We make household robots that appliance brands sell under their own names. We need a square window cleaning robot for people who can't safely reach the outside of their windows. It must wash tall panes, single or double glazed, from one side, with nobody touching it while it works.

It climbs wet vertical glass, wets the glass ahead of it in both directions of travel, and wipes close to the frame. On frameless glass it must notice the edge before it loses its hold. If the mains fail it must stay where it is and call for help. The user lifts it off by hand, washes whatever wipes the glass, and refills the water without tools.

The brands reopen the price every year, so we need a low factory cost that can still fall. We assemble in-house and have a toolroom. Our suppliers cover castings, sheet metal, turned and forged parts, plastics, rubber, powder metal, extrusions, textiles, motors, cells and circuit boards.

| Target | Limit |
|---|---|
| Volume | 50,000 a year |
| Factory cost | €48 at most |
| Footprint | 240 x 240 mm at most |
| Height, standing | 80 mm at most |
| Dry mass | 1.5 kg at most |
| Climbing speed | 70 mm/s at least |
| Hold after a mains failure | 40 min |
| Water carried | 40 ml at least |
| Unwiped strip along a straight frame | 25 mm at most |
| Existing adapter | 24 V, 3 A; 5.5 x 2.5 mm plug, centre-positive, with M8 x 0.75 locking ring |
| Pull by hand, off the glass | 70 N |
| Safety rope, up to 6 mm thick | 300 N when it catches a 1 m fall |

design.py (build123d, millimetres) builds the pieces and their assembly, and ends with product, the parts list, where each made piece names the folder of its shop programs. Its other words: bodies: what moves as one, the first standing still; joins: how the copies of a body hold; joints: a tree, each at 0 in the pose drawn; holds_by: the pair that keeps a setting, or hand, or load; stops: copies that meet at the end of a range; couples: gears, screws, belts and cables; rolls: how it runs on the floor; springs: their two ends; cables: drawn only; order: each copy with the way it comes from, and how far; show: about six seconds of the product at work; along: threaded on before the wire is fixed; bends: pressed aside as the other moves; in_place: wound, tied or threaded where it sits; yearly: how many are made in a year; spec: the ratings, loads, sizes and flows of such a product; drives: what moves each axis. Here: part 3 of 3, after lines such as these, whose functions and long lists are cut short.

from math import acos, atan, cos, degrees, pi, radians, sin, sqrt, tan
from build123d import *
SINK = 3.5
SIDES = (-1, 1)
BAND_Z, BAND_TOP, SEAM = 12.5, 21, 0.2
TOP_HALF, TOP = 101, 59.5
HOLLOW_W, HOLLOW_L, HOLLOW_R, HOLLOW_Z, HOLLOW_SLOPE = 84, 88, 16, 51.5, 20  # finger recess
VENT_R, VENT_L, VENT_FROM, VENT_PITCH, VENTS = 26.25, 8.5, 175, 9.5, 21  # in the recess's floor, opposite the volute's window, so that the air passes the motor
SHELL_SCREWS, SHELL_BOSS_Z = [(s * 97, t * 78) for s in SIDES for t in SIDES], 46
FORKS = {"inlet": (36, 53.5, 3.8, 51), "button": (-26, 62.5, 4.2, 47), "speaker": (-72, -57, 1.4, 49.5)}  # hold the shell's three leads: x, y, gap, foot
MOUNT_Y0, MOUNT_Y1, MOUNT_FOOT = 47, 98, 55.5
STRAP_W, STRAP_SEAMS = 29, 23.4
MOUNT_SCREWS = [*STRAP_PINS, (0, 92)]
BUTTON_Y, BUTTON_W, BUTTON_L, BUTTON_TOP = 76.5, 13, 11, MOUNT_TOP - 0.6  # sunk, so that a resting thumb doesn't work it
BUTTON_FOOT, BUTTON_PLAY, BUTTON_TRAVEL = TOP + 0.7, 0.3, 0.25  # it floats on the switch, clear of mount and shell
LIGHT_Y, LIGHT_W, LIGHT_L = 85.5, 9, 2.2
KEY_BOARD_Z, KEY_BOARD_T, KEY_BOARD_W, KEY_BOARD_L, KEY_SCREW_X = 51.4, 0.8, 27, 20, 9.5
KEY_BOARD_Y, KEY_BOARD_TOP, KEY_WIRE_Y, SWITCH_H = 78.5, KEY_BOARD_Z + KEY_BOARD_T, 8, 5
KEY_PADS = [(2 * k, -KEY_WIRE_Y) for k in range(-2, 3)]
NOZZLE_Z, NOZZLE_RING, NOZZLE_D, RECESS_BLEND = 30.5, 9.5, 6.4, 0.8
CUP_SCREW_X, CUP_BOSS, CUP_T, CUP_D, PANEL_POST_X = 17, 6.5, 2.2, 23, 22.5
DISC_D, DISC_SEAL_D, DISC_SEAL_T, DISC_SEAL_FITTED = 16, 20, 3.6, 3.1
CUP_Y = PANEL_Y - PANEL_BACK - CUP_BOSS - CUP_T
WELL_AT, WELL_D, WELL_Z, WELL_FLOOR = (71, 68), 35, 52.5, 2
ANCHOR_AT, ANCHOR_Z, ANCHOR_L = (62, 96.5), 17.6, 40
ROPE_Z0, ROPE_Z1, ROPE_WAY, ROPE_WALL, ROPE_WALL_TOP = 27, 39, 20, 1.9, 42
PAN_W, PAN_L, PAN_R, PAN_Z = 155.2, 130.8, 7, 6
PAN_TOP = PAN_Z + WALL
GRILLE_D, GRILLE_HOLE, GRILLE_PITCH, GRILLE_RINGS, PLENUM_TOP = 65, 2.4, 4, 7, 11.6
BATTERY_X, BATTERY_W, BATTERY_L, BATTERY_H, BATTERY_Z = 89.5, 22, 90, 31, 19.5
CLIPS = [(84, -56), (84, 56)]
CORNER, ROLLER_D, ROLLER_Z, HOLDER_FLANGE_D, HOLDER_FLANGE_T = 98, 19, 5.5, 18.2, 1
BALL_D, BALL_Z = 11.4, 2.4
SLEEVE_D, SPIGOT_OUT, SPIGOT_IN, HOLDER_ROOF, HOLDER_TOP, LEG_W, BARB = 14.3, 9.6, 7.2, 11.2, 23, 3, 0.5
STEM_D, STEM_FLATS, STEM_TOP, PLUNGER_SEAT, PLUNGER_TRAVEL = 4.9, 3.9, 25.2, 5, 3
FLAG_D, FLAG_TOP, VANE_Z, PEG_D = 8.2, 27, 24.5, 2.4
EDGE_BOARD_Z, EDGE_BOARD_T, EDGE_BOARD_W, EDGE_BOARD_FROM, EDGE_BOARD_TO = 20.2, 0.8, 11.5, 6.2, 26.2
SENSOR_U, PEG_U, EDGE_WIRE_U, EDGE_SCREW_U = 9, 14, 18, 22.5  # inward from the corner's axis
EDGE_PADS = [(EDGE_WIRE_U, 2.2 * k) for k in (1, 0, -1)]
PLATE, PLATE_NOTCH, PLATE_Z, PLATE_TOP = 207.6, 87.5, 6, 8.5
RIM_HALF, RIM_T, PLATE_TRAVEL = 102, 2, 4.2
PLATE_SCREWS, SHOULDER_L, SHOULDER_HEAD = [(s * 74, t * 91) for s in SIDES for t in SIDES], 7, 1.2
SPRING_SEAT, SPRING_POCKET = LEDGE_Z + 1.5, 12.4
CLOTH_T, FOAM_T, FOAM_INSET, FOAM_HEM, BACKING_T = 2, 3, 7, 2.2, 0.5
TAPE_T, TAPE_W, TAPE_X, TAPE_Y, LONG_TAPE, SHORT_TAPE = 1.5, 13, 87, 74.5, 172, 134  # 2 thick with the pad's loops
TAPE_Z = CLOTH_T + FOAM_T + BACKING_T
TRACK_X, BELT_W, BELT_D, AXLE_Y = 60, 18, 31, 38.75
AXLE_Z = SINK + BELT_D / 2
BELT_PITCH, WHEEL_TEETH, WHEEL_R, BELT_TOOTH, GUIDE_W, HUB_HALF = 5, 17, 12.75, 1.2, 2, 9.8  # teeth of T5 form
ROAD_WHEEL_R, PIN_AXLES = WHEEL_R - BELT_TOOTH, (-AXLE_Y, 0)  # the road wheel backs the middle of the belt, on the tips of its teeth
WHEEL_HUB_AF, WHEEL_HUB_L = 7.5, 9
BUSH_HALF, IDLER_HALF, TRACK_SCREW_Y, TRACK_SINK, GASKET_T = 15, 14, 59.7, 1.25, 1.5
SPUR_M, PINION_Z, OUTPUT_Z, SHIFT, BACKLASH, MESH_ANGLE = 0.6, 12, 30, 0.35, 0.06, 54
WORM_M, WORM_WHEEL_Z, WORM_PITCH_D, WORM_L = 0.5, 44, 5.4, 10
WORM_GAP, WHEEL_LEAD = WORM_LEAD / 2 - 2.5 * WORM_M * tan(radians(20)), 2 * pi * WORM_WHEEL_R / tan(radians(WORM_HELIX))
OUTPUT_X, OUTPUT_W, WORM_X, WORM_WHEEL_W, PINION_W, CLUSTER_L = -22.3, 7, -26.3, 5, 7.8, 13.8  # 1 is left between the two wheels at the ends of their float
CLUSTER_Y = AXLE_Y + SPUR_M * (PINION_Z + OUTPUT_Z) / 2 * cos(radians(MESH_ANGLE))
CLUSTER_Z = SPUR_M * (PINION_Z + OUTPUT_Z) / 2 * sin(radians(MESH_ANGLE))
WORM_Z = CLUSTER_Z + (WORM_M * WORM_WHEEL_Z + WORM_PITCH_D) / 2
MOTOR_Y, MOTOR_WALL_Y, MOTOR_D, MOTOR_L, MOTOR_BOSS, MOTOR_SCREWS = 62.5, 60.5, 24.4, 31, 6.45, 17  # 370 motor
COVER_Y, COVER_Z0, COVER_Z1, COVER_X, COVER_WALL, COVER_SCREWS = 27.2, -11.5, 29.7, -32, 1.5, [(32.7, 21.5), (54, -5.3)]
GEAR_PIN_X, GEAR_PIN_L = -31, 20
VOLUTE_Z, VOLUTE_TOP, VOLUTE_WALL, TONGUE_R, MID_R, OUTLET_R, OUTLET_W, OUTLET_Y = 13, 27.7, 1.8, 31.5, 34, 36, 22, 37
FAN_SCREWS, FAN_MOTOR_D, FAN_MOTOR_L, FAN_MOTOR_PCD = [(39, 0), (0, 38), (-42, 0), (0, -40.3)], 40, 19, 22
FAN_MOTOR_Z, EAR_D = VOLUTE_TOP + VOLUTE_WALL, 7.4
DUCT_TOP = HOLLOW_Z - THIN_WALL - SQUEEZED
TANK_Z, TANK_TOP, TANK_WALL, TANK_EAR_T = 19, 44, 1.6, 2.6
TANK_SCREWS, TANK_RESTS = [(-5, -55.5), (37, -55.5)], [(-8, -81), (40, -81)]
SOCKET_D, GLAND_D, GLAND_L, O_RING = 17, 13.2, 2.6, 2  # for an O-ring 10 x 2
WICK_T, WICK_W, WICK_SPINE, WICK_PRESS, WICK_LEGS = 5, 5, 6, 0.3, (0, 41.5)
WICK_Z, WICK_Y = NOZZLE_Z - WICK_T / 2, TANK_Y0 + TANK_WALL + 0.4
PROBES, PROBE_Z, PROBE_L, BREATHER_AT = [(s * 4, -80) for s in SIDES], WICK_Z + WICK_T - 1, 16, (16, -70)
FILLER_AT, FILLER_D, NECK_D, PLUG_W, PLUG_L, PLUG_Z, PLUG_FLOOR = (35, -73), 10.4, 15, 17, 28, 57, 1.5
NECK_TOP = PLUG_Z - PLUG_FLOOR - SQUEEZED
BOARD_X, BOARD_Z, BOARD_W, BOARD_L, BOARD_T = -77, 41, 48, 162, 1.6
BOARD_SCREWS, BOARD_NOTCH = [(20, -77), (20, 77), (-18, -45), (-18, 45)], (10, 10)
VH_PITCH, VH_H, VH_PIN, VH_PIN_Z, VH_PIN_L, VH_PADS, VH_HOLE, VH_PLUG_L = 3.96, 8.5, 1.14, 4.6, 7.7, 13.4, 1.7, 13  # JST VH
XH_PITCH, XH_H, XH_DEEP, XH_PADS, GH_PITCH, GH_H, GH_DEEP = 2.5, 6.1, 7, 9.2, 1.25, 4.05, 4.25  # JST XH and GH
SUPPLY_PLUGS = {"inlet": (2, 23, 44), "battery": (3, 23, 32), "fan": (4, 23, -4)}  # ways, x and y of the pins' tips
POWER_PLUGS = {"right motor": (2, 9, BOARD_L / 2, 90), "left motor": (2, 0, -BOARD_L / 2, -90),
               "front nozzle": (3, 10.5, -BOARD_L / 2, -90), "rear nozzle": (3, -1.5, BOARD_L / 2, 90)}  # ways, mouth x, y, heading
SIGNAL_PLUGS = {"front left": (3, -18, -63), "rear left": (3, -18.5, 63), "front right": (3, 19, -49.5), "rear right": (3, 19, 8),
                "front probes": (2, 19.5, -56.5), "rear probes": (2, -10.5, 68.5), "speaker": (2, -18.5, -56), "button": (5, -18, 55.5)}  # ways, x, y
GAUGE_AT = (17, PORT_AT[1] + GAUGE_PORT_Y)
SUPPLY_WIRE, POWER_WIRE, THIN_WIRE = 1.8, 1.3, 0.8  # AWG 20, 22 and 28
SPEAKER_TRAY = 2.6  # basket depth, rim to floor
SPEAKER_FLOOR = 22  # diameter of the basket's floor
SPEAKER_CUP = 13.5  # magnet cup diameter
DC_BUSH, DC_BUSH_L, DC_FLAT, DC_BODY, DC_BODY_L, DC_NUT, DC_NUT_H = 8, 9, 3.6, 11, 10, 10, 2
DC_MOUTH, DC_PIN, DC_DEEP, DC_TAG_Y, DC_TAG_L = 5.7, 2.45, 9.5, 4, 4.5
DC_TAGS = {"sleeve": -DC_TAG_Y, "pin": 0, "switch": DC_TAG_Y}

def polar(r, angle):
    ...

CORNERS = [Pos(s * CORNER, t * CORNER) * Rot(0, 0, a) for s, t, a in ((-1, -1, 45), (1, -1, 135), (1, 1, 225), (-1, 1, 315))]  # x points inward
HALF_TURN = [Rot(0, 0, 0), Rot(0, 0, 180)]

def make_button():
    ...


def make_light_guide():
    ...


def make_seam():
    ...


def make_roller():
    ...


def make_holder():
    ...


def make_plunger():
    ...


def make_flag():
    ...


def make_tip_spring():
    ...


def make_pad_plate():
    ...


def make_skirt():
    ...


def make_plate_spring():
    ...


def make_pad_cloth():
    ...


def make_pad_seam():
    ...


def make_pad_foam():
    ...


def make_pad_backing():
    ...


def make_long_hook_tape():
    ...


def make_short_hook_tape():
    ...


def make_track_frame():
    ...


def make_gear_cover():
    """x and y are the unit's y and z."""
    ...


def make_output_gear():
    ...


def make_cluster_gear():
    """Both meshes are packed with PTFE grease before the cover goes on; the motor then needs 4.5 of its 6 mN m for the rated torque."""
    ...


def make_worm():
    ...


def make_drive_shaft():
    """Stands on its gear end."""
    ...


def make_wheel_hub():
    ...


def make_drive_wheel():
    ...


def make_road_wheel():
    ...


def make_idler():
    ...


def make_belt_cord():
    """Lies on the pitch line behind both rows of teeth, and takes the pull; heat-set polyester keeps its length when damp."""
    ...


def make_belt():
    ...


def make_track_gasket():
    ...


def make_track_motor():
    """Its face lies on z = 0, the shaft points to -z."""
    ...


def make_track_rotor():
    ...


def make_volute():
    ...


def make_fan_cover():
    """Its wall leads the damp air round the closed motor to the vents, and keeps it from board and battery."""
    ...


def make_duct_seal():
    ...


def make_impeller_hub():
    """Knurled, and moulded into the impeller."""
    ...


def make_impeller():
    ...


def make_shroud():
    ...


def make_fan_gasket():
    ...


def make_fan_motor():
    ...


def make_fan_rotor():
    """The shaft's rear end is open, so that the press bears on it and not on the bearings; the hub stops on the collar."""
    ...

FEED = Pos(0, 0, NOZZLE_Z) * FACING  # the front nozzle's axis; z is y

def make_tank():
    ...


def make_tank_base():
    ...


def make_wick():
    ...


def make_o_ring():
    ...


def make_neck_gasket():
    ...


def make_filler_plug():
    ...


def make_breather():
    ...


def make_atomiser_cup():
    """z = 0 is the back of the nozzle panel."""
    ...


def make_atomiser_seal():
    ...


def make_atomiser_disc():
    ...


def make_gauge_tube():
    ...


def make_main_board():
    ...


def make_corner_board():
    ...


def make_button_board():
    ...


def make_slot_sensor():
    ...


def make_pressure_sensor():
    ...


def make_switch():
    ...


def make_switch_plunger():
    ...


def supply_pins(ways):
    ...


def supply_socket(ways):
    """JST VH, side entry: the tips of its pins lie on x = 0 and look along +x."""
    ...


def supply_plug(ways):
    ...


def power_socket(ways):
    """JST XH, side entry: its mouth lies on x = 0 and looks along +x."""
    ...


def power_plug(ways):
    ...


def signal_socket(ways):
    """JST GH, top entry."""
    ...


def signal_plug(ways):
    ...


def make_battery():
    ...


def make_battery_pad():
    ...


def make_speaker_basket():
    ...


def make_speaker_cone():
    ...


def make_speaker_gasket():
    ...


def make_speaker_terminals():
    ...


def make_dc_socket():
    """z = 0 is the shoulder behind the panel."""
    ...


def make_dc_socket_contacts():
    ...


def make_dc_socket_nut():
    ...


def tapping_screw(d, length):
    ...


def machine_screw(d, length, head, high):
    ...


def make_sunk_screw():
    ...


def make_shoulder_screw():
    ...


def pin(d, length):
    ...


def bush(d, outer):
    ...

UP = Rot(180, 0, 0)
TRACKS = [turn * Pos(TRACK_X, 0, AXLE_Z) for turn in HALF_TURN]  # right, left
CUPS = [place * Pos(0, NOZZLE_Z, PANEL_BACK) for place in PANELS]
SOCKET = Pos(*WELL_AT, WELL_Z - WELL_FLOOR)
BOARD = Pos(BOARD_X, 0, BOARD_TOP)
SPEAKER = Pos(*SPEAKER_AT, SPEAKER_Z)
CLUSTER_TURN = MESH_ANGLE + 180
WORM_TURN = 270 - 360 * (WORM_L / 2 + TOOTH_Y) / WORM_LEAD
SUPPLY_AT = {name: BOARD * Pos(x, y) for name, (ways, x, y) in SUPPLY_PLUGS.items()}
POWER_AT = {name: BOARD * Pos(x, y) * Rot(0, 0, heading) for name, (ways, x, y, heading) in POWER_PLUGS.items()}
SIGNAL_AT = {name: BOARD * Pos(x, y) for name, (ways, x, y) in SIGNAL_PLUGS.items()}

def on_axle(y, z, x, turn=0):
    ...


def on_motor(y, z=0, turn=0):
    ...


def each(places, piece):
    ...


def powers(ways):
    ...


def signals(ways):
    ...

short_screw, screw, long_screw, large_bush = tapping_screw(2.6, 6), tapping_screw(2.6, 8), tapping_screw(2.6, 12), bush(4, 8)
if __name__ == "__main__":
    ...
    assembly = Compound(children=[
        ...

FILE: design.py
        *each([Pos(s * STRAP_SEAMS / 2, 0) for s in SIDES], make_seam()),  # Seam
        Pos(0, BUTTON_Y) * make_button(),  # Button-1
        Pos(0, LIGHT_Y) * make_light_guide(),  # Light guide-1

        *each(CORNERS, make_roller()),  # Roller
        *each(CORNERS, make_holder()),  # Holder
        *each(CORNERS, make_plunger()),  # Plunger
        *each(CORNERS, make_flag()),  # Flag
        *each([c * Pos(0, 0, PLUNGER_SEAT) for c in CORNERS], make_tip_spring()),  # Tip spring
        *each([c * Pos(0, 0, FLAG_TOP) for c in CORNERS], tapping_screw(1.7, 6)),  # Flag screw
        *each([c * Pos(0, 0, EDGE_BOARD_Z) for c in CORNERS], make_corner_board()),  # Corner board
        *each([c * Pos(SENSOR_U, 0, EDGE_BOARD_Z + EDGE_BOARD_T) for c in CORNERS], make_slot_sensor()),  # Slot sensor

        Location() * make_pad_plate(),  # Pad plate-1
        Location() * make_skirt(),  # Skirt-1
        *each([Pos(x, y, PLATE_TOP) for x, y in PLATE_SCREWS], make_plate_spring()),  # Plate spring
        *each([Pos(x, y, SPRING_SEAT - SHOULDER_L) * UP for x, y in PLATE_SCREWS], make_shoulder_screw()),  # Shoulder screw
        *each([Pos(0, s * TAPE_Y, TAPE_Z) for s in SIDES], make_long_hook_tape()),  # Long hook tape
        *each([Pos(s * TAPE_X, 0, TAPE_Z) * Rot(0, 0, 90) for s in SIDES], make_short_hook_tape()),  # Short hook tape
        Pos(0, 0, CLOTH_T + FOAM_T) * make_pad_backing(),  # Pad backing-1

        Pos(0, 0, CLOTH_T) * make_pad_foam(),  # Pad foam-1
        Location() * make_pad_cloth(),  # Pad cloth-1
        Location() * make_pad_seam(),  # Pad seam-1

        *each(TRACKS, make_track_frame()),  # Track frame
        *each(on_axle(0, 0, 0), make_gear_cover()),  # Gear cover
        *each([t * Pos(0, 0, PAN_TOP - AXLE_Z) for t in TRACKS], make_track_gasket()),  # Track gasket
        *each(on_axle(0, 0, 0), make_belt()),  # Belt
        *each(on_axle(0, 0, 0), make_belt_cord()),  # Belt cord
        *each(on_axle(AXLE_Y, 0, 0), make_drive_wheel()),  # Drive wheel
        *each(on_axle(-AXLE_Y, 0, 0, 180), make_idler()),  # Idler
        *each(on_axle(0, 0, 0), make_road_wheel()),  # Road wheel
        *each(on_axle(AXLE_Y, 0, HUB_HALF - WHEEL_HUB_L), make_wheel_hub()),  # Wheel hub
        *each(on_axle(AXLE_Y, 0, OUTPUT_X), make_drive_shaft()),  # Drive shaft
        *each(on_axle(AXLE_Y, 0, OUTPUT_X), make_output_gear()),  # Output gear
        *each(on_axle(CLUSTER_Y, CLUSTER_Z, WORM_X - WORM_WHEEL_W / 2, CLUSTER_TURN), make_cluster_gear()),  # Cluster gear
        *each(on_motor(CLUSTER_Y - WORM_L / 2, turn=WORM_TURN), make_worm()),  # Worm
        *each(on_motor(MOTOR_Y), make_track_motor()),  # Track motor
        *each(on_motor(MOTOR_Y), make_track_rotor()),  # Track rotor
        *each([p * UP for s in SIDES for p in on_motor(MOTOR_WALL_Y - 0.02, s * MOTOR_SCREWS / 2)], machine_screw(3, 5, 5.6, 2.4)),  # Motor screw
        *each(on_axle(AXLE_Y, 0, -BUSH_HALF) + on_axle(-AXLE_Y, 0, -HUB_HALF) + on_axle(-AXLE_Y, 0, HUB_HALF - 4), large_bush),  # Bush
        *each(on_axle(AXLE_Y, 0, BUSH_HALF - 4), bush(3, 6)),  # Small bush
        *each([p for y in PIN_AXLES for p in on_axle(y, 0, -IDLER_HALF)], pin(3.98, 2 * IDLER_HALF)),  # Idler pin
        *each(on_axle(CLUSTER_Y, CLUSTER_Z, GEAR_PIN_X), pin(3, GEAR_PIN_L)),  # Gear pin
        *each([t * Pos(0, s * TRACK_SCREW_Y, PAN_Z + 0.1 - AXLE_Z) * UP for t in TRACKS for s in SIDES], make_sunk_screw()),  # Track screw

        Pos(0, 0, PLENUM_TOP) * make_fan_gasket(),  # Fan gasket-1
        Location() * make_volute(),  # Volute-1
        Location() * make_fan_cover(),  # Fan cover-1
        Pos(0, 0, DUCT_TOP) * make_duct_seal(),  # Duct seal-1
        Location() * make_impeller(),  # Impeller-1
        Location() * make_impeller_hub(),  # Impeller hub-1
        Location() * make_shroud(),  # Shroud-1
        Pos(0, 0, FAN_MOTOR_Z) * make_fan_motor(),  # Fan motor-1
        Pos(0, 0, FAN_MOTOR_Z) * make_fan_rotor(),  # Fan rotor-1
        *each([Pos(*polar(FAN_MOTOR_PCD / 2, 120 * k), VOLUTE_TOP) * UP for k in range(3)], machine_screw(2.5, 5, 5, 2.1)),  # Fan motor screw

        *each(HALF_TURN, make_tank()),  # Tank
        *each(HALF_TURN, make_tank_base()),  # Tank base
        *each([turn * Pos(0, 0, WICK_Z) for turn in HALF_TURN], make_wick()),  # Wick
        *each([turn * FEED * Pos(0, 0, 0.2 + GLAND_L / 2 - CUP_Y) for turn in HALF_TURN], make_o_ring()),  # O-ring
        *each([turn * Pos(*FILLER_AT, NECK_TOP) for turn in HALF_TURN], make_neck_gasket()),  # Neck gasket
        *each([turn * Pos(*FILLER_AT) for turn in HALF_TURN], make_filler_plug()),  # Filler plug
        *each([turn * Pos(*BREATHER_AT, TANK_TOP) for turn in HALF_TURN], make_breather()),  # Breather
        *each([turn * Pos(x, y, PROBE_Z) for turn in HALF_TURN for x, y in PROBES], pin(2, PROBE_L)),  # Water probe
        *each(CUPS, make_atomiser_cup()),  # Atomiser cup
        *each(CUPS, make_atomiser_seal()),  # Atomiser seal
        *each(CUPS, make_atomiser_disc()),  # Atomiser disc
        Location() * make_gauge_tube(),  # Gauge tube-1

        Pos(BOARD_X, 0, BOARD_Z) * make_main_board(),  # Main board-1
        BOARD * Pos(*GAUGE_AT) * make_pressure_sensor(),  # Pressure sensor-1
        SUPPLY_AT["inlet"] * supply_socket(2),  # VH2 socket-1
        SUPPLY_AT["battery"] * supply_socket(3),  # VH3 socket-1
        SUPPLY_AT["fan"] * supply_socket(4),  # VH4 socket-1
        *each(powers(2), power_socket(2)),  # XH2 socket
        *each(powers(3), power_socket(3)),  # XH3 socket
        *each(signals(2), signal_socket(2)),  # GH2 socket
        *each(signals(3), signal_socket(3)),  # GH3 socket
        *each(signals(5), signal_socket(5)),  # GH5 socket
        SUPPLY_AT["inlet"] * supply_plug(2),  # VH2 plug-1
        SUPPLY_AT["battery"] * supply_plug(3),  # VH3 plug-1
        SUPPLY_AT["fan"] * supply_plug(4),  # VH4 plug-1
        *each(powers(2), power_plug(2)),  # XH2 plug
        *each(powers(3), power_plug(3)),  # XH3 plug
        *each(signals(2), signal_plug(2)),  # GH2 plug
        *each(signals(3), signal_plug(3)),  # GH3 plug
        *each(signals(5), signal_plug(5)),  # GH5 plug
        Pos(0, KEY_BOARD_Y, KEY_BOARD_Z) * make_button_board(),  # Button board-1
        Pos(0, BUTTON_Y, KEY_BOARD_TOP) * make_switch(),  # Switch-1
        Pos(0, BUTTON_Y, KEY_BOARD_TOP) * make_switch_plunger(),  # Switch plunger-1
        Pos(BATTERY_X, 0, BATTERY_Z) * make_battery(),  # Battery-1
        Pos(BATTERY_X, 0, BATTERY_Z + BATTERY_H) * make_battery_pad(),  # Battery pad-1
        SPEAKER * make_speaker_basket(),  # Speaker basket-1
        SPEAKER * make_speaker_cone(),  # Speaker cone-1
        SPEAKER * make_speaker_gasket(),  # Speaker gasket-1
        SPEAKER * make_speaker_terminals(),  # Speaker terminals-1
        SOCKET * make_dc_socket(),  # DC socket-1
        SOCKET * make_dc_socket_contacts(),  # DC socket contacts-1
        Pos(*WELL_AT, WELL_Z) * make_dc_socket_nut(),  # DC socket nut-1
        Pos(*ANCHOR_AT, ANCHOR_Z) * pin(4, ANCHOR_L),  # Anchor pin-1

        *each([c * Pos(EDGE_SCREW_U, 0, EDGE_BOARD_Z + EDGE_BOARD_T) for c in CORNERS], short_screw),  # Short screw
        *each([Pos(s * KEY_SCREW_X, KEY_BOARD_Y, KEY_BOARD_Z) * UP for s in SIDES], short_screw),  # Short screw
        *each([turn * Pos(x, y, MOUNT_FOOT - 1.8) * UP for turn in HALF_TURN for x, y in MOUNT_SCREWS], screw),  # Screw
        *each([cup * Pos(s * CUP_SCREW_X, 0, CUP_BOSS + CUP_T) for cup in CUPS for s in SIDES], screw),  # Screw
        *each([turn * Pos(x, y, TANK_Z + TANK_EAR_T) for turn in HALF_TURN for x, y in TANK_SCREWS], screw),  # Screw
        *each([BOARD * Pos(x, y) for x, y in BOARD_SCREWS], screw),  # Screw
        *each([p * UP for y, z in COVER_SCREWS for p in on_axle(y, z, COVER_X)], long_screw),  # Long screw
        *each([Pos(x, y, FAN_MOTOR_Z) for x, y in FAN_SCREWS], long_screw),  # Long screw
        *each([Pos(x, y, SHELL_BOSS_Z - 1.8) * UP for x, y in SHELL_SCREWS], long_screw),  # Long screw
    ])


def copies(name, *numbers):
    return [f"{name}-{k}" for k in numbers]


def spot(place, *at):
    return [round(v, 3) for v in (place * Pos(*at)).position]


def step(put, way, travel):
    return {"put": put if isinstance(put, list) else [put], "from": list(way), "travel": travel}


def lead(d, colour, leaving, points, arriving):
    """A wire through points; between its ends it heads from the point before to the point after."""
    ways = [leaving, *[(Vector(b) - Vector(a)).normalized() + (Vector(c) - Vector(b)).normalized() for a, b, c in zip(points, points[1:], points[2:])], arriving]
    return {"d": d, "finish": f"{colour} plastic", "through": [["chassis", [round(v, 2) for v in p], [round(v, 3) for v in Vector(w).normalized()]] for p, w in zip(points, ways)]}


def supply_tails(name):
    """Where the wires leave a VH plug, from the rear to the front."""
    return [spot(SUPPLY_AT[name], VH_PLUG_L - VH_PIN_L, y, VH_PIN_Z) for y in supply_pins(SUPPLY_PLUGS[name][0])[::-1]]


def power_pin(name, k):
    return spot(POWER_AT[name], 2, XH_PITCH * (k - (POWER_PLUGS[name][0] - 1) / 2), XH_H / 2)


def signal_pin(name, k):
    return spot(SIGNAL_AT[name], GH_PITCH * (k - (SIGNAL_PLUGS[name][0] - 1) / 2), 0.3, GH_H + 1.6)


def loom(d, colours, starts, leaving, way, ends, arriving):
    """Wires side by side along one way, listed from its left to its right."""
    n = len(colours)
    middle = [Vector(p) for p in (starts[n // 2], *way, ends[n // 2])]
    across = [(c - a).cross(Vector(ABOVE)).normalized() * d for a, c in zip(middle, middle[2:])]
    return [lead(d, colour, leaving, [starts[k], *[Vector(p) + side * (k - (n - 1) / 2) for p, side in zip(way, across)], ends[k]], arriving) for k, colour in enumerate(colours)]


def ribbon(name, way, pads, arriving):
    """Thin wires from the pins of a signal plug to their pads."""
    n = len(pads)
    return loom(THIN_WIRE, ("red", *("yellow", "white", "blue")[:n - 2], "black"), [signal_pin(name, k) for k in range(n)], ABOVE, way, pads, arriving)


def corner_pads(k):
    return [spot(CORNERS[k], u, v, EDGE_BOARD_Z + EDGE_BOARD_T) for u, v in EDGE_PADS]


def disc_tags(k):
    return [spot(CUPS[k], s * THIN_WIRE / 2, DISC_SEAL_D / 2, 1.5) for s in SIDES]


def probe_tops(k):
    return [spot(HALF_TURN[k], x, y, PROBE_Z + PROBE_L) for x, y in PROBES]


def motor_tag(track, side):
    return spot(on_motor(MOTOR_Y)[track], side * 9, 0, MOTOR_L + 3)


ABOVE, BELOW, LEFT, RIGHT, FRONT, REAR = (0, 0, 1), (0, 0, -1), (-1, 0, 0), (1, 0, 0), (0, -1, 0), (0, 1, 0)
FOUR = (1, 2, 3, 4)
UNITS = [("right", 1, 1), ("left", 2, -1)]  # name, copy, side
LOOP_Z = 52.6  # signal leads loop up under the shell
SOCKET_COUNTS = {"VH2": 1, "VH3": 1, "VH4": 1, "XH2": 2, "XH3": 2, "GH2": 3, "GH3": 4, "GH5": 1}
PLUG_RATINGS = {"VH": ("250 V 10 A", 1), "XH": ("250 V 3 A", 0.4), "GH": ("50 V 1 A", 0.1)}  # and grams
SOCKETS = [f"{kind} socket-{k + 1}" for kind, count in SOCKET_COUNTS.items() for k in range(count)]
PLUGS = [socket.replace("socket", "plug") for socket in SOCKETS]
TAPES = copies("Long hook tape", 1, 2) + copies("Short hook tape", 1, 2)
GASKETS = [*copies("Track gasket", 1, 2), "Fan gasket-1"]
FAN_MOTOR = "closed brushless DC fan motor with driver, 12 to 24 V, 50 W, holds 22000 rpm from 12 V, 4.2 A at most"
WHITE, GREY, PALE, BLACK = "#ececec plastic", "#a9a9b1 plastic", "#c9cacd plastic", "black plastic"


def made(name, material, finish, **more):
    return {name: {"folder": name.lower().replace(" ", "_"), "material": material, "finish": finish, **more}}


def bought(name, what, material, finish, grams, **more):
    return {name: {"bought": what, "material": material, "finish": finish, "grams": grams, **more}}


def thread(male, d, pitch, start, end):
    return {"male": male, "d": d, "pitch": pitch, "from": list(start), "to": list(end)}


def track_steps(name, k, s):
    inside, outside, back, front = (-s, 0, 0), (s, 0, 0), (0, s, 0), (0, -s, 0)
    return [
        {"group": f"{name} idler", "steps": [{"put": [f"Idler-{k}"]}, step(f"Bush-{k + 2}", inside, 10), step(f"Bush-{k + 4}", outside, 10)]},
        {"group": f"{name} motor", "steps": [{"put": [f"Track motor-{k}", f"Track rotor-{k}"]}, step(f"Worm-{k}", front, 15)]},
        {"group": f"{name} belt", "steps": [
            {"put": [f"Drive wheel-{k}"]}, step(f"Wheel hub-{k}", outside, 12), step(f"Road wheel-{k}", front, 10), step(f"@{name} idler", front, 10),
            {"put": [f"Belt cord-{k}"], "in_place": "wound"}, {"put": [f"Belt-{k}"], "in_place": "wound"}]},  # the belt, cord and all, is laid round the wheels, which a jig then spreads
        {"group": f"{name} unit", "steps": [
            {"put": [f"Track frame-{k}"]}, step(f"Bush-{k}", inside, 25), step(f"Small bush-{k}", outside, 10), step(f"@{name} belt", BELOW, 35),
            step(copies("Idler pin", k, k + 2), outside, 35), step(f"Drive shaft-{k}", inside, 50), step(f"Gear pin-{k}", inside, 25), step(f"@{name} motor", back, 30),
            step(copies("Motor screw", k, k + 2), front, 8), step(f"Output gear-{k}", inside, 20),
            {**step(f"Cluster gear-{k}", inside, 20), "lead": round(WHEEL_LEAD), "at": spot(TRACKS[k - 1], WORM_X, CLUSTER_Y, CLUSTER_Z)},  # it turns a little as its teeth pass the worm
            step(f"Gear cover-{k}", inside, 25), step(copies("Long screw", k, k + 2), inside, 15)]}]


product = {
    "name": "Square window cleaning robot",
    "yearly": 50000,
    "pieces": {
        **made("Chassis", "PC-ABS V0", "#b2b2b8 plastic"), **made("Shell", "PC-ABS V0", WHITE), **made("Nozzle panel", "ABS", GREY),
        **made("Strap mount", "ABS", WHITE), **made("Button mount", "ABS", WHITE), **made("Button", "ABS", PALE), **made("Light guide", "PC", "clear"),
        **made("Strap", "leather", "#ad6742 leather"),
        **made("Roller", "acetal (POM)", "#e2e2e2 plastic"), **made("Holder", "ABS", "#e2e2e2 plastic"), **made("Plunger", "acetal (POM)", "#d8d8d4 plastic"), **made("Flag", "ABS", BLACK),
        **made("Tip spring", "stainless steel 304", "stainless steel"), **made("Plate spring", "stainless steel 304", "stainless steel"),
        **made("Pad plate", "ABS", PALE), **made("Skirt", "silicone", "dark grey rubber"),
        **made("Pad cloth", "fabric", "#424242 fabric"), **made("Pad foam", "foam", "grey foam"), **made("Pad backing", "fabric", "#2b2b2b fabric"),
        **made("Track frame", "PA6-GF30", BLACK), **made("Gear cover", "PA6-GF30", BLACK), **made("Track gasket", "foam", "black foam"), **made("Belt", "silicone", "grey rubber"),
        **made("Drive wheel", "acetal (POM)", WHITE), **made("Idler", "acetal (POM)", WHITE), **made("Output gear", "sintered steel", "steel"), **made("Cluster gear", "acetal (POM)", WHITE),
        **made("Worm", "brass C360", "brass"), **made("Drive shaft", "stainless steel 420", "stainless steel"),
        **made("Road wheel", "acetal (POM)", WHITE), **made("Wheel hub", "sintered stainless steel", "stainless steel"),
        **made("Volute", "PA6-GF30", BLACK), **made("Fan cover", "PA6-GF30", BLACK), **made("Impeller", "PA6-GF30", "dark grey plastic"), **made("Shroud", "PA6-GF30", "dark grey plastic"),
        **made("Impeller hub", "brass C360", "brass"), **made("Fan gasket", "foam", "black foam"),
        **made("Tank", "ABS", "#dfe8ee plastic"), **made("Tank base", "ABS", "#dfe8ee plastic"), **made("Neck gasket", "foam", "black foam"),
        **made("Filler plug", "silicone", "black rubber"), **made("Atomiser cup", "ABS", WHITE), **made("Wick", "felt", "white fabric"),
        **made("Main board", "FR4", "green"), **made("Corner board", "FR4", "green"), **made("Button board", "FR4", "green"), **made("Battery pad", "foam", "black foam"),

        **bought("Track motor", "brushed DC motor 370, 24 V, 6 mN m at 7000 rpm and 0.3 A, knurled shaft 2 x 21", "steel", "zinc steel", 38,
                 threads=[thread(False, 3, 0.5, (0, s * MOTOR_SCREWS / 2, 0), (0, s * MOTOR_SCREWS / 2, 4)) for s in SIDES]),
        **bought("Track rotor", "brushed DC motor 370, 24 V, 6 mN m at 7000 rpm and 0.3 A, knurled shaft 2 x 21", "steel", "steel", 17),
        **bought("Fan motor", FAN_MOTOR, "steel", "zinc steel", 108,
                 threads=[thread(False, 2.5, 0.45, (*polar(FAN_MOTOR_PCD / 2, 120 * k), 0), (*polar(FAN_MOTOR_PCD / 2, 120 * k), 4.5)) for k in range(3)]),
        **bought("Fan rotor", FAN_MOTOR, "steel", "steel", 12),
        **bought("Belt cord", "endless woven polyester tape 16 x 0.4 x 238.6", "fabric", "#d9d4c4 fabric", 1.3),
        **bought("Duct seal", "self-adhesive closed-cell foam strip 3 x 2 x 250", "foam", "black foam", 0.2),
        **bought("Bush", "sintered bronze bush 4 x 8 x 4", "sintered bronze SINT-A50, oil-soaked", "bronze, brass-coloured", 1),
        **bought("Small bush", "sintered bronze bush 3 x 6 x 4", "sintered bronze SINT-A50, oil-soaked", "bronze, brass-coloured", 0.6),
        **bought("Idler pin", "ground stainless axle pin 4 f7 x 28", "stainless steel 420", "stainless steel", 2.7),
        **bought("Water probe", "stainless dowel pin 2 x 16", "stainless steel 316", "stainless steel", 0.4),
        **bought("Atomiser disc", "ultrasonic mesh atomiser disc 16 mm in its gasket, 113 kHz, 2 W", "stainless steel 316", "blackened steel", 0.8),
        **bought("Atomiser seal", "ultrasonic mesh atomiser disc 16 mm in its gasket, 113 kHz, 2 W", "silicone", "black rubber", 0.8),
        **bought("Gauge tube", "silicone tube 2 x 4 x 60", "silicone", "#e6eef0 rubber", 0.7, tube=4),
        **bought("Breather", "self-adhesive vent membrane 8 mm", "felt", "white plastic", 0.02),
        **bought("Long hook tape", "self-adhesive hook tape 13 x 1.5 x 172", "fabric", "black fabric", 1.2),
        **bought("Short hook tape", "self-adhesive hook tape 13 x 1.5 x 134", "fabric", "black fabric", 0.9),
        **bought("Seam", "polyester sewing thread Tex 70", "fabric", "#7d4326 fabric", 0.02),
        **bought("Pad seam", "polyester overlock thread Tex 40", "fabric", "#6b6b6b fabric", 0.3),
        **bought("Slot sensor", "slotted optical sensor, 3 mm gap, 1.2 V 20 mA", "PC", BLACK, 0.15),
        **bought("Pressure sensor", "differential pressure sensor XGZP6899D, 10 kPa, 3.3 V", "PPS-GF40", BLACK, 1.2),
        **bought("Switch", "tactile switch 6 x 6 x 5, surface mount, 3.5 N", "PA6", BLACK, 0.2),
        **bought("Switch plunger", "tactile switch 6 x 6 x 5, surface mount, 3.5 N", "PA6", BLACK, 0.03),
        **bought("Battery", "lithium polymer pack 4S, 14.8 V 1000 mAh, 10 C, with balancing protection board and thermistor", "lithium cells in shrink sleeve", "#2f5fb3 plastic", 108),
        **bought("Speaker basket", "small loudspeaker 28 x 5, 8 ohm, 0.5 W", "zinc steel", "zinc steel", 5.2),
        **bought("Speaker cone", "small loudspeaker 28 x 5, 8 ohm, 0.5 W", "paper or polyester film", "black", 0.16, flexible=True),
        **bought("Speaker gasket", "small loudspeaker 28 x 5, 8 ohm, 0.5 W", "grey board", "grey", 0.08),
        **bought("Speaker terminals", "small loudspeaker 28 x 5, 8 ohm, 0.5 W", "epoxy board with solder pads", "green", 0.03),
        **bought("DC socket", "locking DC barrel socket 5.5 x 2.5, bush M8 x 0.75, 24 V 5 A", "brass, nickel-plated", "nickel", 4, threads=[thread(True, DC_BUSH, 0.75, (0, 0, 0), (0, 0, DC_BUSH_L))]),
        **bought("DC socket contacts", "locking DC barrel socket 5.5 x 2.5, bush M8 x 0.75, 24 V 5 A", "brass, nickel-plated", "nickel", 0.5),
        **bought("DC socket nut", "locking DC barrel socket 5.5 x 2.5, bush M8 x 0.75, 24 V 5 A", "brass, nickel-plated", "nickel", 0.6, threads=[thread(False, DC_BUSH, 0.75, (0, 0, 0), (0, 0, DC_NUT_H))]),
        **{f"{kind} {half}": {"bought": f"JST {kind[:2]} {half}, {kind[2]} ways, {PLUG_RATINGS[kind[:2]][0]}", "material": "PA6", "finish": "#f1ecdc plastic", "grams": PLUG_RATINGS[kind[:2]][1]}
           for kind in SOCKET_COUNTS for half in ("socket", "plug")},
        **bought("Track screw", "countersunk thread-forming screw 2.6 x 10", "steel", "zinc steel", 0.4, threads=[thread(True, 2.6, -1.17, (0, 0, -1.3), (0, 0, -10))]),
        **bought("Shoulder screw", "thread-forming shoulder screw 2.6 x 6.5, shoulder 4 x 7, wafer head", "steel", "zinc steel", 1.2,
                 threads=[thread(True, 2.6, -1.17, (0, 0, -SHOULDER_L), (0, 0, -SHOULDER_L - 6.5))]),
        "Screw": {"bought": "TAPPING 2.6x8"}, "Short screw": {"bought": "TAPPING 2.6x6"}, "Long screw": {"bought": "TAPPING 2.6x12"}, "Flag screw": {"bought": "TAPPING 1.7x6"},
        "Motor screw": {"bought": "ISO7045 M3x5"}, "Fan motor screw": {"bought": "ISO7045 M2.5x5"}, "Gear pin": {"bought": "ISO2338 3x20"}, **bought("Anchor pin", "hardened stainless dowel pin 4 x 40", "stainless steel 420", "stainless steel", 3.9),
        "O-ring": {"bought": "ORING 10x2"},
    },
    "bodies": {
        "chassis": ["Chassis-1"],
        **{f"{name} drive wheel": [f"Drive wheel-{k}", f"Wheel hub-{k}", f"Drive shaft-{k}", f"Output gear-{k}"] for name, k, s in UNITS},
        **{f"{name} idler": [f"Idler-{k}", *copies("Bush", k + 2, k + 4)] for name, k, s in UNITS},
        **{f"{name} road wheel": [f"Road wheel-{k}"] for name, k, s in UNITS},
        **{f"{name} cluster": [f"Cluster gear-{k}"] for name, k, s in UNITS},
        **{f"{name} worm": [f"Worm-{k}", f"Track rotor-{k}"] for name, k, s in UNITS},
        "impeller": ["Impeller-1", "Impeller hub-1", "Shroud-1", "Fan rotor-1"],
        **{f"roller {k}": [f"Roller-{k}"] for k in FOUR},
        **{f"plunger {k}": [f"Plunger-{k}", f"Flag-{k}", f"Flag screw-{k}"] for k in FOUR},
        "pad": ["Pad plate-1", *TAPES, "Pad backing-1", "Pad foam-1", "Pad cloth-1", "Pad seam-1"],
        "button": ["Button-1", "Switch plunger-1"],  # the button only lies on the plunger, and rises through its play alone
    },
    "joins": [
        *[[f"Holder-{k}", "Chassis-1", "snap"] for k in FOUR],
        *[[f"Slot sensor-{k}", f"Corner board-{k}", "solder"] for k in FOUR],
        *[[f"{a}-{k + n}", f"{b}-{k}", "press"] for k in (1, 2) for a, n, b in (
            ("Bush", 0, "Track frame"), ("Small bush", 0, "Track frame"), ("Bush", 2, "Idler"), ("Bush", 4, "Idler"), ("Idler pin", 0, "Track frame"), ("Idler pin", 2, "Track frame"),
            ("Gear pin", 0, "Track frame"), ("Wheel hub", 0, "Drive wheel"), ("Drive shaft", 0, "Drive wheel"), ("Track rotor", 0, "Worm"))],
        *[[f"Belt-{k}", f"Belt cord-{k}", "overmould"] for k in (1, 2)],
        ["Fan rotor-1", "Impeller hub-1", "press"], ["Impeller-1", "Impeller hub-1", "overmould"], ["Shroud-1", "Impeller-1", "weld"],
        *[[f"Motor screw-{k}", f"Track motor-{2 - k % 2}", "glue"] for k in FOUR], *[[screw, "Fan motor-1", "glue"] for screw in copies("Fan motor screw", 1, 2, 3)],  # thread lock
        *[[gasket, "Chassis-1", "glue"] for gasket in GASKETS],  # self-adhesive
        ["Duct seal-1", "Fan cover-1", "glue"],
        *[[f"{a}-{k}", f"{b}-{k}", how] for k in (1, 2) for a, b, how in (("Tank", "Tank base", "weld"), ("Breather", "Tank", "glue"), ("Neck gasket", "Tank", "glue"), ("Filler plug", "Tank", "press"))],
        *[[f"Water probe-{k}", f"Tank-{(k + 1) // 2}", "glue"] for k in FOUR],
        ["Gauge tube-1", "Chassis-1", "press"], ["Gauge tube-1", "Pressure sensor-1", "press"],
        ["Anchor pin-1", "Chassis-1", "press"], ["Skirt-1", "Chassis-1", "press"],
        ["Speaker gasket-1", "Shell-1", "glue"], ["Battery pad-1", "Battery-1", "glue"],
        *[[seam, "Strap-1", "sew"] for seam in copies("Seam", 1, 2)],
        *[[tape, "Pad plate-1", "glue"] for tape in TAPES],
        *[["Pad backing-1", tape, "glue"] for tape in TAPES],
        ["Pad cloth-1", "Pad backing-1", "sew"], ["Pad seam-1", "Pad cloth-1", "sew"], ["Pad foam-1", "Pad cloth-1", "glue"],
        *[[part, "Main board-1", "solder"] for part in [*SOCKETS, "Pressure sensor-1"]], ["Switch-1", "Button board-1", "solder"],
        *[[plug, socket, "press"] for plug, socket in zip(PLUGS, SOCKETS)],
    ],
    "joints": [
        *[{"name": f"{name} track", "type": "hinge", "on": "chassis", "moves": f"{name} drive wheel", "at": spot(TRACKS[k - 1], 0, AXLE_Y, 0), "axis": [1, 0, 0]} for name, k, s in UNITS],
        *[{"name": f"{name} idler", "type": "hinge", "on": "chassis", "moves": f"{name} idler", "at": spot(TRACKS[k - 1], 0, -AXLE_Y, 0), "axis": [1, 0, 0]} for name, k, s in UNITS],
        *[{"name": f"{name} road wheel", "type": "hinge", "on": "chassis", "moves": f"{name} road wheel", "at": spot(TRACKS[k - 1], 0, 0, 0), "axis": [1, 0, 0]} for name, k, s in UNITS],
        *[{"name": f"{name} cluster", "type": "hinge", "on": "chassis", "moves": f"{name} cluster", "at": spot(TRACKS[k - 1], WORM_X, CLUSTER_Y, CLUSTER_Z), "axis": [1, 0, 0]} for name, k, s in UNITS],
        *[{"name": f"{name} worm", "type": "hinge", "on": "chassis", "moves": f"{name} worm", "at": spot(TRACKS[k - 1], WORM_X, MOTOR_Y, WORM_Z), "axis": [0, 1, 0]} for name, k, s in UNITS],
        {"name": "fan", "type": "hinge", "on": "chassis", "moves": "impeller", "at": [0, 0, FAN_MOTOR_Z], "axis": [0, 0, -1]},
        *[{"name": f"roller {k}", "type": "hinge", "on": "chassis", "moves": f"roller {k}", "at": spot(CORNERS[k - 1], 0, 0, (ROLLER_Z + BAND_Z) / 2), "axis": [0, 0, 1]} for k in FOUR],
        *[{"name": f"tip {k}", "type": "slide", "on": "chassis", "moves": f"plunger {k}", "at": spot(CORNERS[k - 1], 0, 0, HOLDER_ROOF), "axis": [0, 0, 1], "range": [0, PLUNGER_TRAVEL]} for k in FOUR],
        {"name": "pad", "type": "slide", "on": "chassis", "moves": "pad", "at": [0, 0, PLATE_TOP], "axis": [0, 0, 1], "range": [0, PLATE_TRAVEL]},
        {"name": "button", "type": "slide", "on": "chassis", "moves": "button", "at": [0, BUTTON_Y, TOP], "axis": [0, 0, -1], "range": [-BUTTON_PLAY, BUTTON_TRAVEL], "holds_by": ["Switch-1", "Switch plunger-1"]},
    ],
    "stops": [
        *[{"joint": f"tip {k}", "at": at, "between": [f"{part}-{k}", f"Holder-{k}"]} for k in FOUR for at, part in ((0, "Flag"), (PLUNGER_TRAVEL, "Plunger"))],
        {"joint": "pad", "at": 0, "between": ["Pad plate-1", "Shoulder screw-1"]}, {"joint": "pad", "at": PLATE_TRAVEL, "between": ["Pad plate-1", "Chassis-1"]},
        {"joint": "button", "at": -BUTTON_PLAY, "between": ["Button-1", "Button mount-1"]}, {"joint": "button", "at": BUTTON_TRAVEL, "between": ["Switch plunger-1", "Switch-1"]},
    ],
    "couples": [couple for name, k, s in UNITS for couple in (
        {"follows": f"{name} idler", "drive": f"{name} track", "between": [f"Idler-{k}", f"Drive wheel-{k}"], "belt": f"Belt-{k}"},
        {"follows": f"{name} road wheel", "drive": f"{name} track", "between": [f"Road wheel-{k}", f"Drive wheel-{k}"], "belt": f"Belt-{k}"},
        {"follows": f"{name} cluster", "drive": f"{name} track", "ratio": -OUTPUT_Z / PINION_Z, "between": [f"Cluster gear-{k}", f"Output gear-{k}"]},
        {"follows": f"{name} worm", "drive": f"{name} cluster", "ratio": WORM_WHEEL_Z, "between": [f"Worm-{k}", f"Cluster gear-{k}"]})],
    "rolls": {"along": [0, -1, 0], "wheels": [[f"{name} track", f"Drive wheel-{k}"] for name, k, s in UNITS]},  # it runs on the belts, once suction has drawn it down
    "drives": [
        *[{"joint": f"{name} track", "by": [f"Track motor-{k}", f"Track rotor-{k}"], "rated": 0.25, "peak": 0.6, "speed": 330} for name, k, s in UNITS],
        {"joint": "fan", "by": ["Fan motor-1", "Fan rotor-1"], "rated": 0.017, "peak": 0.03, "speed": 22000 * 6},
    ],
    "springs": [
        *[{"copy": f"Tip spring-{k}", "from": [f"plunger {k}", spot(CORNERS[k - 1], 0, 0, PLUNGER_SEAT)], "to": ["chassis", spot(CORNERS[k - 1], 0, 0, HOLDER_ROOF)]} for k in FOUR],
        *[{"copy": f"Plate spring-{k}", "from": ["pad", [x, y, PLATE_TOP]], "to": ["chassis", [x, y, SPRING_SEAT]]} for k, (x, y) in zip(FOUR, PLATE_SCREWS)],
    ],
    "bends": [["Skirt-1", "Pad plate-1"]],
    # Rails: 24 V 3 A from the adapter, through the socket, a 10 A plug and a 4 A fuse. BUS is that or, when the mains fail, the battery's 12 to 16.8 V
    #   behind a 10 A plug, a 6.3 A fuse and a 35 A transistor, through two 8 A diodes. 5 V 1 A comes from the step-down converter on BUS, and 3.3 V 0.5 A from the regulator behind it.
    #   The socket is centre-positive, like the adapter: the red wire goes to its pin, and the black one to its sleeve, so that the bush outside is at ground.
    #   The charger takes 24 V and gives 0.24 A up to 16.8 V, also while the robot cleans; it ends by itself, and watches the pack's thermistor.
    # Fan motor: BUS, with its own driver, which holds the speed that is asked down to 12 V and takes 50 W at most: 2.1 A on the mains, 4.2 A from a flat battery;
    #   four wires (plus, ground, speed in, pulses out) on a 10 A plug. It takes 50 W only in free air and at its start, with the tracks at rest; on the glass, 3 kPa at 4 l/s take 26 W.
    #   On the battery the pressure sensor holds 2.2 kPa with the tracks at rest: 14 W, which the pack gives beside logic and alarm for 40 minutes. Battery: plus, thermistor, ground.
    # Most from the adapter, with both tracks stalled: fan 1.1 + tracks 1.3 + atomisers 0.16 + charger 0.2 + logic 0.1 = 2.86 A.
    # Track motors: 24 V only, 0.3 A, limited to 0.65 A, an H-bridge and two wires each. They stop when the mains fail; worms and pad hold, so there are no brakes or encoders.
    # A converter reads each track's current to 0.5 mA, which with the gyroscope's knock finds the window's frame, and the battery's voltage.
    #   The robot starts only when the charger has filled the pack, and drives off only after all four corner beams have changed.
    # Atomisers: 24 V, 0.08 A, a gate driver, a clamped transistor, a coil and two wires each. Speaker: amplifier on 5 V, two wires. Water probes: an analogue input and two wires for each wick.
    # Corner sensors: 3.3 V, 10 mA, an input and three wires each. Gyroscope and pressure sensor sit on the main board.
    # Button and lamps: five wires; pressed, the button pulls both H-bridges' current limit to nought.
    # The leads of socket, speaker and button lie in the shell's forks, and have slack to lift it by 70 and to the left.
    "cables": [
        *[lead(SUPPLY_WIRE, colour, RIGHT, [tail, (-FAN_MOTOR_D / 2 - 2.5, *tail[1:])], RIGHT) for tail, colour in zip(supply_tails("fan"), ("red", "black", "blue", "yellow"))],

        *loom(SUPPLY_WIRE, ("black", "white", "red"), supply_tails("battery"), RIGHT, [(-37.5, 38, 46.5), (-24, 44, 46), (-4, 45, 46.5), (14, 46, 48.5), (28, 46.5, 50.2), (47, 46, 50.9), (59, 39, 48), (67, 26, 45)],
              [(BATTERY_X - BATTERY_W / 2, 20 - 2.5 * k, 45) for k in range(3)], RIGHT),
        *loom(SUPPLY_WIRE, ("black", "red"), supply_tails("inlet"), RIGHT, [(-36, 46.5, 47.5), (-20, 50, 47.5), (-2, 51.5, 47.5), (17, 53, 51.5), (29, 53.5, 53.2), (45, 53.5, 53.5),
                                                                            (51.5, 53.5, 53), (58.5, 52, 48.5), (72, 48.5, 47), (81, 54, 43.5), (80.5, 61, 39.5)],
              [spot(SOCKET, 1.1, DC_TAGS[tag], 1.5 - DC_BODY_L - DC_TAG_L) for tag in ("sleeve", "pin")], LEFT),
        lead(POWER_WIRE, "red", REAR, [power_pin("right motor", 0), (-61, 90.5, 46), (-44, 92, 46.5), (-14, 91.5, 46.5), (8, 91.5, 46), motor_tag(0, 1)], (1, 0.4, 0)),
        lead(POWER_WIRE, "black", REAR, [power_pin("right motor", 1), (-62, 92, 46), (-44, 93.5, 46.5), (-14, 93, 47.5), (10, 94, 47.5), (23, 98.5, 46.5), (35, 99.5, 45), motor_tag(0, -1)], (1, -0.7, -0.3)),
        lead(POWER_WIRE, "black", FRONT, [power_pin("left motor", 1), (-71, -92, 43.5), (-58, -96, 43), motor_tag(1, -1)], RIGHT),
        lead(POWER_WIRE, "red", FRONT, [power_pin("left motor", 0), (-73, -93.5, 44), (-60, -98, 45), (-43, -99.5, 46), (-32.5, -99.5, 45), motor_tag(1, 1)], (1, 0.7, -0.3)),
        *[wire for name, s, k in (("front left", -1, 0), ("rear left", 1, 3)) for wire in ribbon(name, [(-94, s * 68, LOOP_Z), (-90.5, s * 78, 50), (-86.5, s * 85, 42), (-85.5, s * 85.5, 31)], corner_pads(k), BELOW)],
        *[wire for name, s, k, way in (("front right", -1, 1, [(-53.5, -48.5, LOOP_Z), (-42, -47.5, 51.5), (-26, -47, 50.5), (0, -47, 46), (35, -46, 43.5), (62, -43, 42)]),
                                       ("rear right", 1, 2, [(-54, 10, LOOP_Z), (-46, 20, 51.5), (-44.5, 36, 51), (-36, 45, 51), (-14, 47.5, 50.5), (14, 47.5, 51.5), (44, 47.5, 52.6), (57, 46, 50.5), (68, 43, 43)]))
          for wire in ribbon(name, [*way, (77, s * 48.5, 36.5), (CLIPS[k - 1][0] - 0.8, s * 50.5, 27.5), (*CLIPS[k - 1], 24.3), (CLIPS[k - 1][0], s * 63, 25.5), (84.5, s * 73, 29), (85.2, s * 81.5, 28)], corner_pads(k), BELOW)],
        *loom(THIN_WIRE, ("black", "red"), [power_pin("front nozzle", k) for k in (2, 0)], FRONT, [(-61, -92, 47.5), (-48, -98, 49.5), (-33, -98.5, 50), (-16, -97.5, 49.5), (-3, -96.4, 46.5)], disc_tags(0), BELOW),
        *loom(THIN_WIRE, ("black", "red"), [power_pin("rear nozzle", k) for k in (2, 0)], REAR, [(-72, 93, 47.5), (-54, 97, 48.5), (-16, 96.8, 48.5), (-3, 96.3, 46.5)], disc_tags(1), BELOW),
        *ribbon("front probes", [(-55, -53.5, LOOP_Z), (-48, -50.6, 51.7), (-38, -51, 51.3), (-24, -52, 51), (-11, -62, 50.5), (-2, -72, 51.5)], probe_tops(0)[::-1], (0, -1, -1)),
        *ribbon("rear probes", [(-83, 70, LOOP_Z), (-70, 76, 51.5), (-54, 82, 50.5), (-36, 85.5, 48.5), (-18, 87, 48), (-6, 87, 49.5)], probe_tops(1), (0.3, -1, -0.3)),
        *[lead(THIN_WIRE, colour, ABOVE, [signal_pin("speaker", k), *[(x, y, z + 0.9 * k) for x, y, z in ((-94.5, -58.8, 52.3), (-91, -64, 53.2), (-83, -69, 52.5), (-70, -69.5, 51.5), (-61, -63.5, 51.5), (-64.5, -57.5, 51),
                                                                                                        (*FORKS["speaker"][:2], 50.7), (-79, -56.5, 50.2), (-84, -52.5, 49), (-82, -47, 48.5))],
                                          spot(SPEAKER, (2 * k - 1) * SPEAKER_CUP * 0.1, -(SPEAKER_FLOOR + SPEAKER_CUP) / 4, -SPEAKER_TRAY - 1.3)], (0.5, 0.3, 1))
          for k, colour in enumerate(("red", "black"))],
        *ribbon("button", [(-93, 50, LOOP_Z + 0.5), (-82, 44, LOOP_Z), (-71, 51, LOOP_Z), (-60, 59, 52.2), (-46, 62, 51.5), (-32, 62.5, 50), (-20, 62.5, 48.5), (-11, 62.5, 46), (-2.5, 65.5, 45.5)],
                [(x, KEY_BOARD_Y + y, KEY_BOARD_Z) for x, y in KEY_PADS], ABOVE),
    ],
    "order": [
        *[s for unit in UNITS for s in track_steps(*unit)],
        {"group": "impeller", "steps": [{"put": ["Impeller hub-1"]}, step("Impeller-1", BELOW, 10), step("Shroud-1", BELOW, 10)]},
        {"group": "fan", "steps": [{"put": ["Fan cover-1"]}, step(["Fan motor-1", "Fan rotor-1"], ABOVE, 25), step(copies("Fan motor screw", 1, 2, 3), BELOW, 10), step("@impeller", BELOW, 15)]},
        *[{"group": f"corner {k}", "steps": [{"put": [f"Plunger-{k}"]}, step(f"Tip spring-{k}", ABOVE, 25), step(f"Holder-{k}", ABOVE, 25), step(f"Roller-{k}", ABOVE, 25)]} for k in FOUR],
        *[{"group": f"corner board {k}", "steps": [{"put": [f"Corner board-{k}"]}, step(f"Slot sensor-{k}", ABOVE, 5)]} for k in FOUR],
        *[{"group": f"tank {k}", "steps": [{"put": [f"Tank-{k}"]}, {"put": [f"Wick-{k}"], "in_place": "threaded"}, step(f"Tank base-{k}", BELOW, 15),  # the wick's tongue goes through the socket
                                           step([*copies("Water probe", 2 * k - 1, 2 * k), f"Breather-{k}", f"Neck gasket-{k}"], ABOVE, 15)]} for k in (1, 2)],
        *[{"group": f"sprayer {k}", "steps": [{"put": [f"Nozzle panel-{k}"]}, step([f"Atomiser seal-{k}", f"Atomiser disc-{k}"], way, 15), step(f"Atomiser cup-{k}", way, 15),
                                              step(copies("Screw", 5 + 2 * k, 6 + 2 * k), way, 12), step(f"O-ring-{k}", way, 10), step(f"@tank {k}", way, 20)]} for k, way in ((1, REAR), (2, FRONT))],
        {"group": "main board", "steps": [{"put": ["Main board-1"]}, step([*SOCKETS, "Pressure sensor-1"], ABOVE, 10)]},
        {"group": "battery", "steps": [{"put": ["Battery-1"]}, step("Battery pad-1", ABOVE, 5)]},
        {"group": "strap", "steps": [{"put": ["Strap-1"]}, {"put": copies("Seam", 1, 2), "in_place": "threaded"}]},
        {"group": "button board", "steps": [{"put": ["Button board-1"]}, step(["Switch-1", "Switch plunger-1"], ABOVE, 10)]},
        {"group": "shell", "steps": [  # built upside down, on the two mounts in a nest
            {"put": ["Strap mount-1", "Button mount-1"]}, step(["@strap", "Button-1", "Light guide-1"], BELOW, 25), step("Shell-1", BELOW, 25),
            step(copies("Screw", *range(1, 7)), BELOW, 40), step("@button board", BELOW, 40), step(copies("Short screw", 5, 6), BELOW, 40), step([f"Speaker {part}-1" for part in ("basket", "cone", "gasket", "terminals")], BELOW, 40),
            step(["DC socket-1", "DC socket contacts-1"], BELOW, 45), step("DC socket nut-1", ABOVE, 15)]},
        {"group": "plate", "steps": [{"put": ["Pad plate-1"]}, step(TAPES[:2], BELOW, 5), step(TAPES[2:], BELOW, 5)]},
        {"group": "pad", "steps": [{"put": ["Pad cloth-1"]}, step("Pad foam-1", ABOVE, 10), step("Pad backing-1", ABOVE, 10), {"put": ["Pad seam-1"], "in_place": "threaded"}]},

        {"put": [f"@corner {k}" for k in FOUR]}, step("Chassis-1", ABOVE, 25),  # the corners stand in a nest, which holds the plungers up; all goes in from above until the shell is on
        step([f"@corner board {k}" for k in FOUR], ABOVE, 30), step(copies("Short screw", *FOUR), ABOVE, 35), step(copies("Flag", *FOUR), ABOVE, 30), step(copies("Flag screw", *FOUR), ABOVE, 30),
        step(GASKETS, ABOVE, 45),
        step(["@right unit", "@left unit"], ABOVE, 55),
        step("Volute-1", ABOVE, 45), step("@fan", ABOVE, 45), step(copies("Long screw", 5, 6, 7, 8), ABOVE, 40), step("Duct seal-1", ABOVE, 10),
        step(["@sprayer 1", "@sprayer 2", "@battery", "Anchor pin-1"], ABOVE, 45), step(copies("Screw", 11, 12, 13, 14), ABOVE, 45),
        step("@main board", ABOVE, 20), step(copies("Screw", 15, 16, 17, 18), ABOVE, 25),
        step([plug for plug in PLUGS if plug[0] == "V"], RIGHT, 9), step(["XH2 plug-1", "XH3 plug-2"], REAR, 8), step(["XH2 plug-2", "XH3 plug-1"], FRONT, 8), step([plug for plug in PLUGS if plug[0] == "G"], ABOVE, 10),
        {"put": ["Gauge tube-1"], "in_place": "threaded"},  # laid in and pushed on its spigots
        step("@shell", ABOVE, 45), step(copies("Filler plug", 1, 2), ABOVE, 15),
        step(copies("Long screw", 9, 10, 11, 12), BELOW, 50), step(copies("Track screw", *FOUR), BELOW, 15),
        step("Skirt-1", BELOW, 15), step(copies("Plate spring", *FOUR), BELOW, 15), step("@plate", BELOW, 15), step(copies("Shoulder screw", *FOUR), BELOW, 20),
        step("@pad", BELOW, 15),
    ],
    "show": [
        {"move": {"button": BUTTON_TRAVEL}, "seconds": 0.3},
        {"move": {"button": 0, "fan": 720}, "light": True, "seconds": 0.7},
        {"move": {"fan": 1800, "pad": 2.5, **{f"tip {k}": SINK - BALL_Z for k in FOUR}}, "seconds": 0.8},
        {"move": {"fan": 4680, "roll": 170, "roller 1": -1000, "roller 4": -1000}, "seconds": 2, "steady": True},
        {"move": {"fan": 5400, "tip 1": 0, "tip 2": 0}, "seconds": 0.4},
        {"move": {"fan": 8280, "roll": 0, "roller 1": 0, "roller 4": 0, "tip 1": SINK - BALL_Z, "tip 2": SINK - BALL_Z}, "seconds": 2, "steady": True},
    ],
    "spec": {
        "size": [2 * CORNER + ROLLER_D, 2 * CORNER + ROLLER_D, 69], "volts": 24, "watts": 72,
        "grams": 1300,
        "loads": [{"on": "Strap-1", "newtons": 70, "way": ABOVE},  # pulled off the glass with the fan running
                  {"on": "Anchor pin-1", "newtons": 300, "way": REAR, "at": [*ANCHOR_AT, (ROPE_Z0 + ROPE_Z1) / 2]}],  # caught by the rope after a fall of 1 m
        "flows": [{"of": "air", "bar": 0.03, "in": [0, 0, PAN_Z + 1], "out": [0, -VENT_R, HOLLOW_Z - 1], "bore": 1.8},
                  *[{"of": "water", "bar": 0.01, "in": spot(turn, *FILLER_AT, NOZZLE_Z), "out": spot(cup, 0, WICK_T - 1, DISC_SEAL_FITTED), "bore": 1} for turn, cup in zip(HALF_TURN, CUPS)]],
    },
}
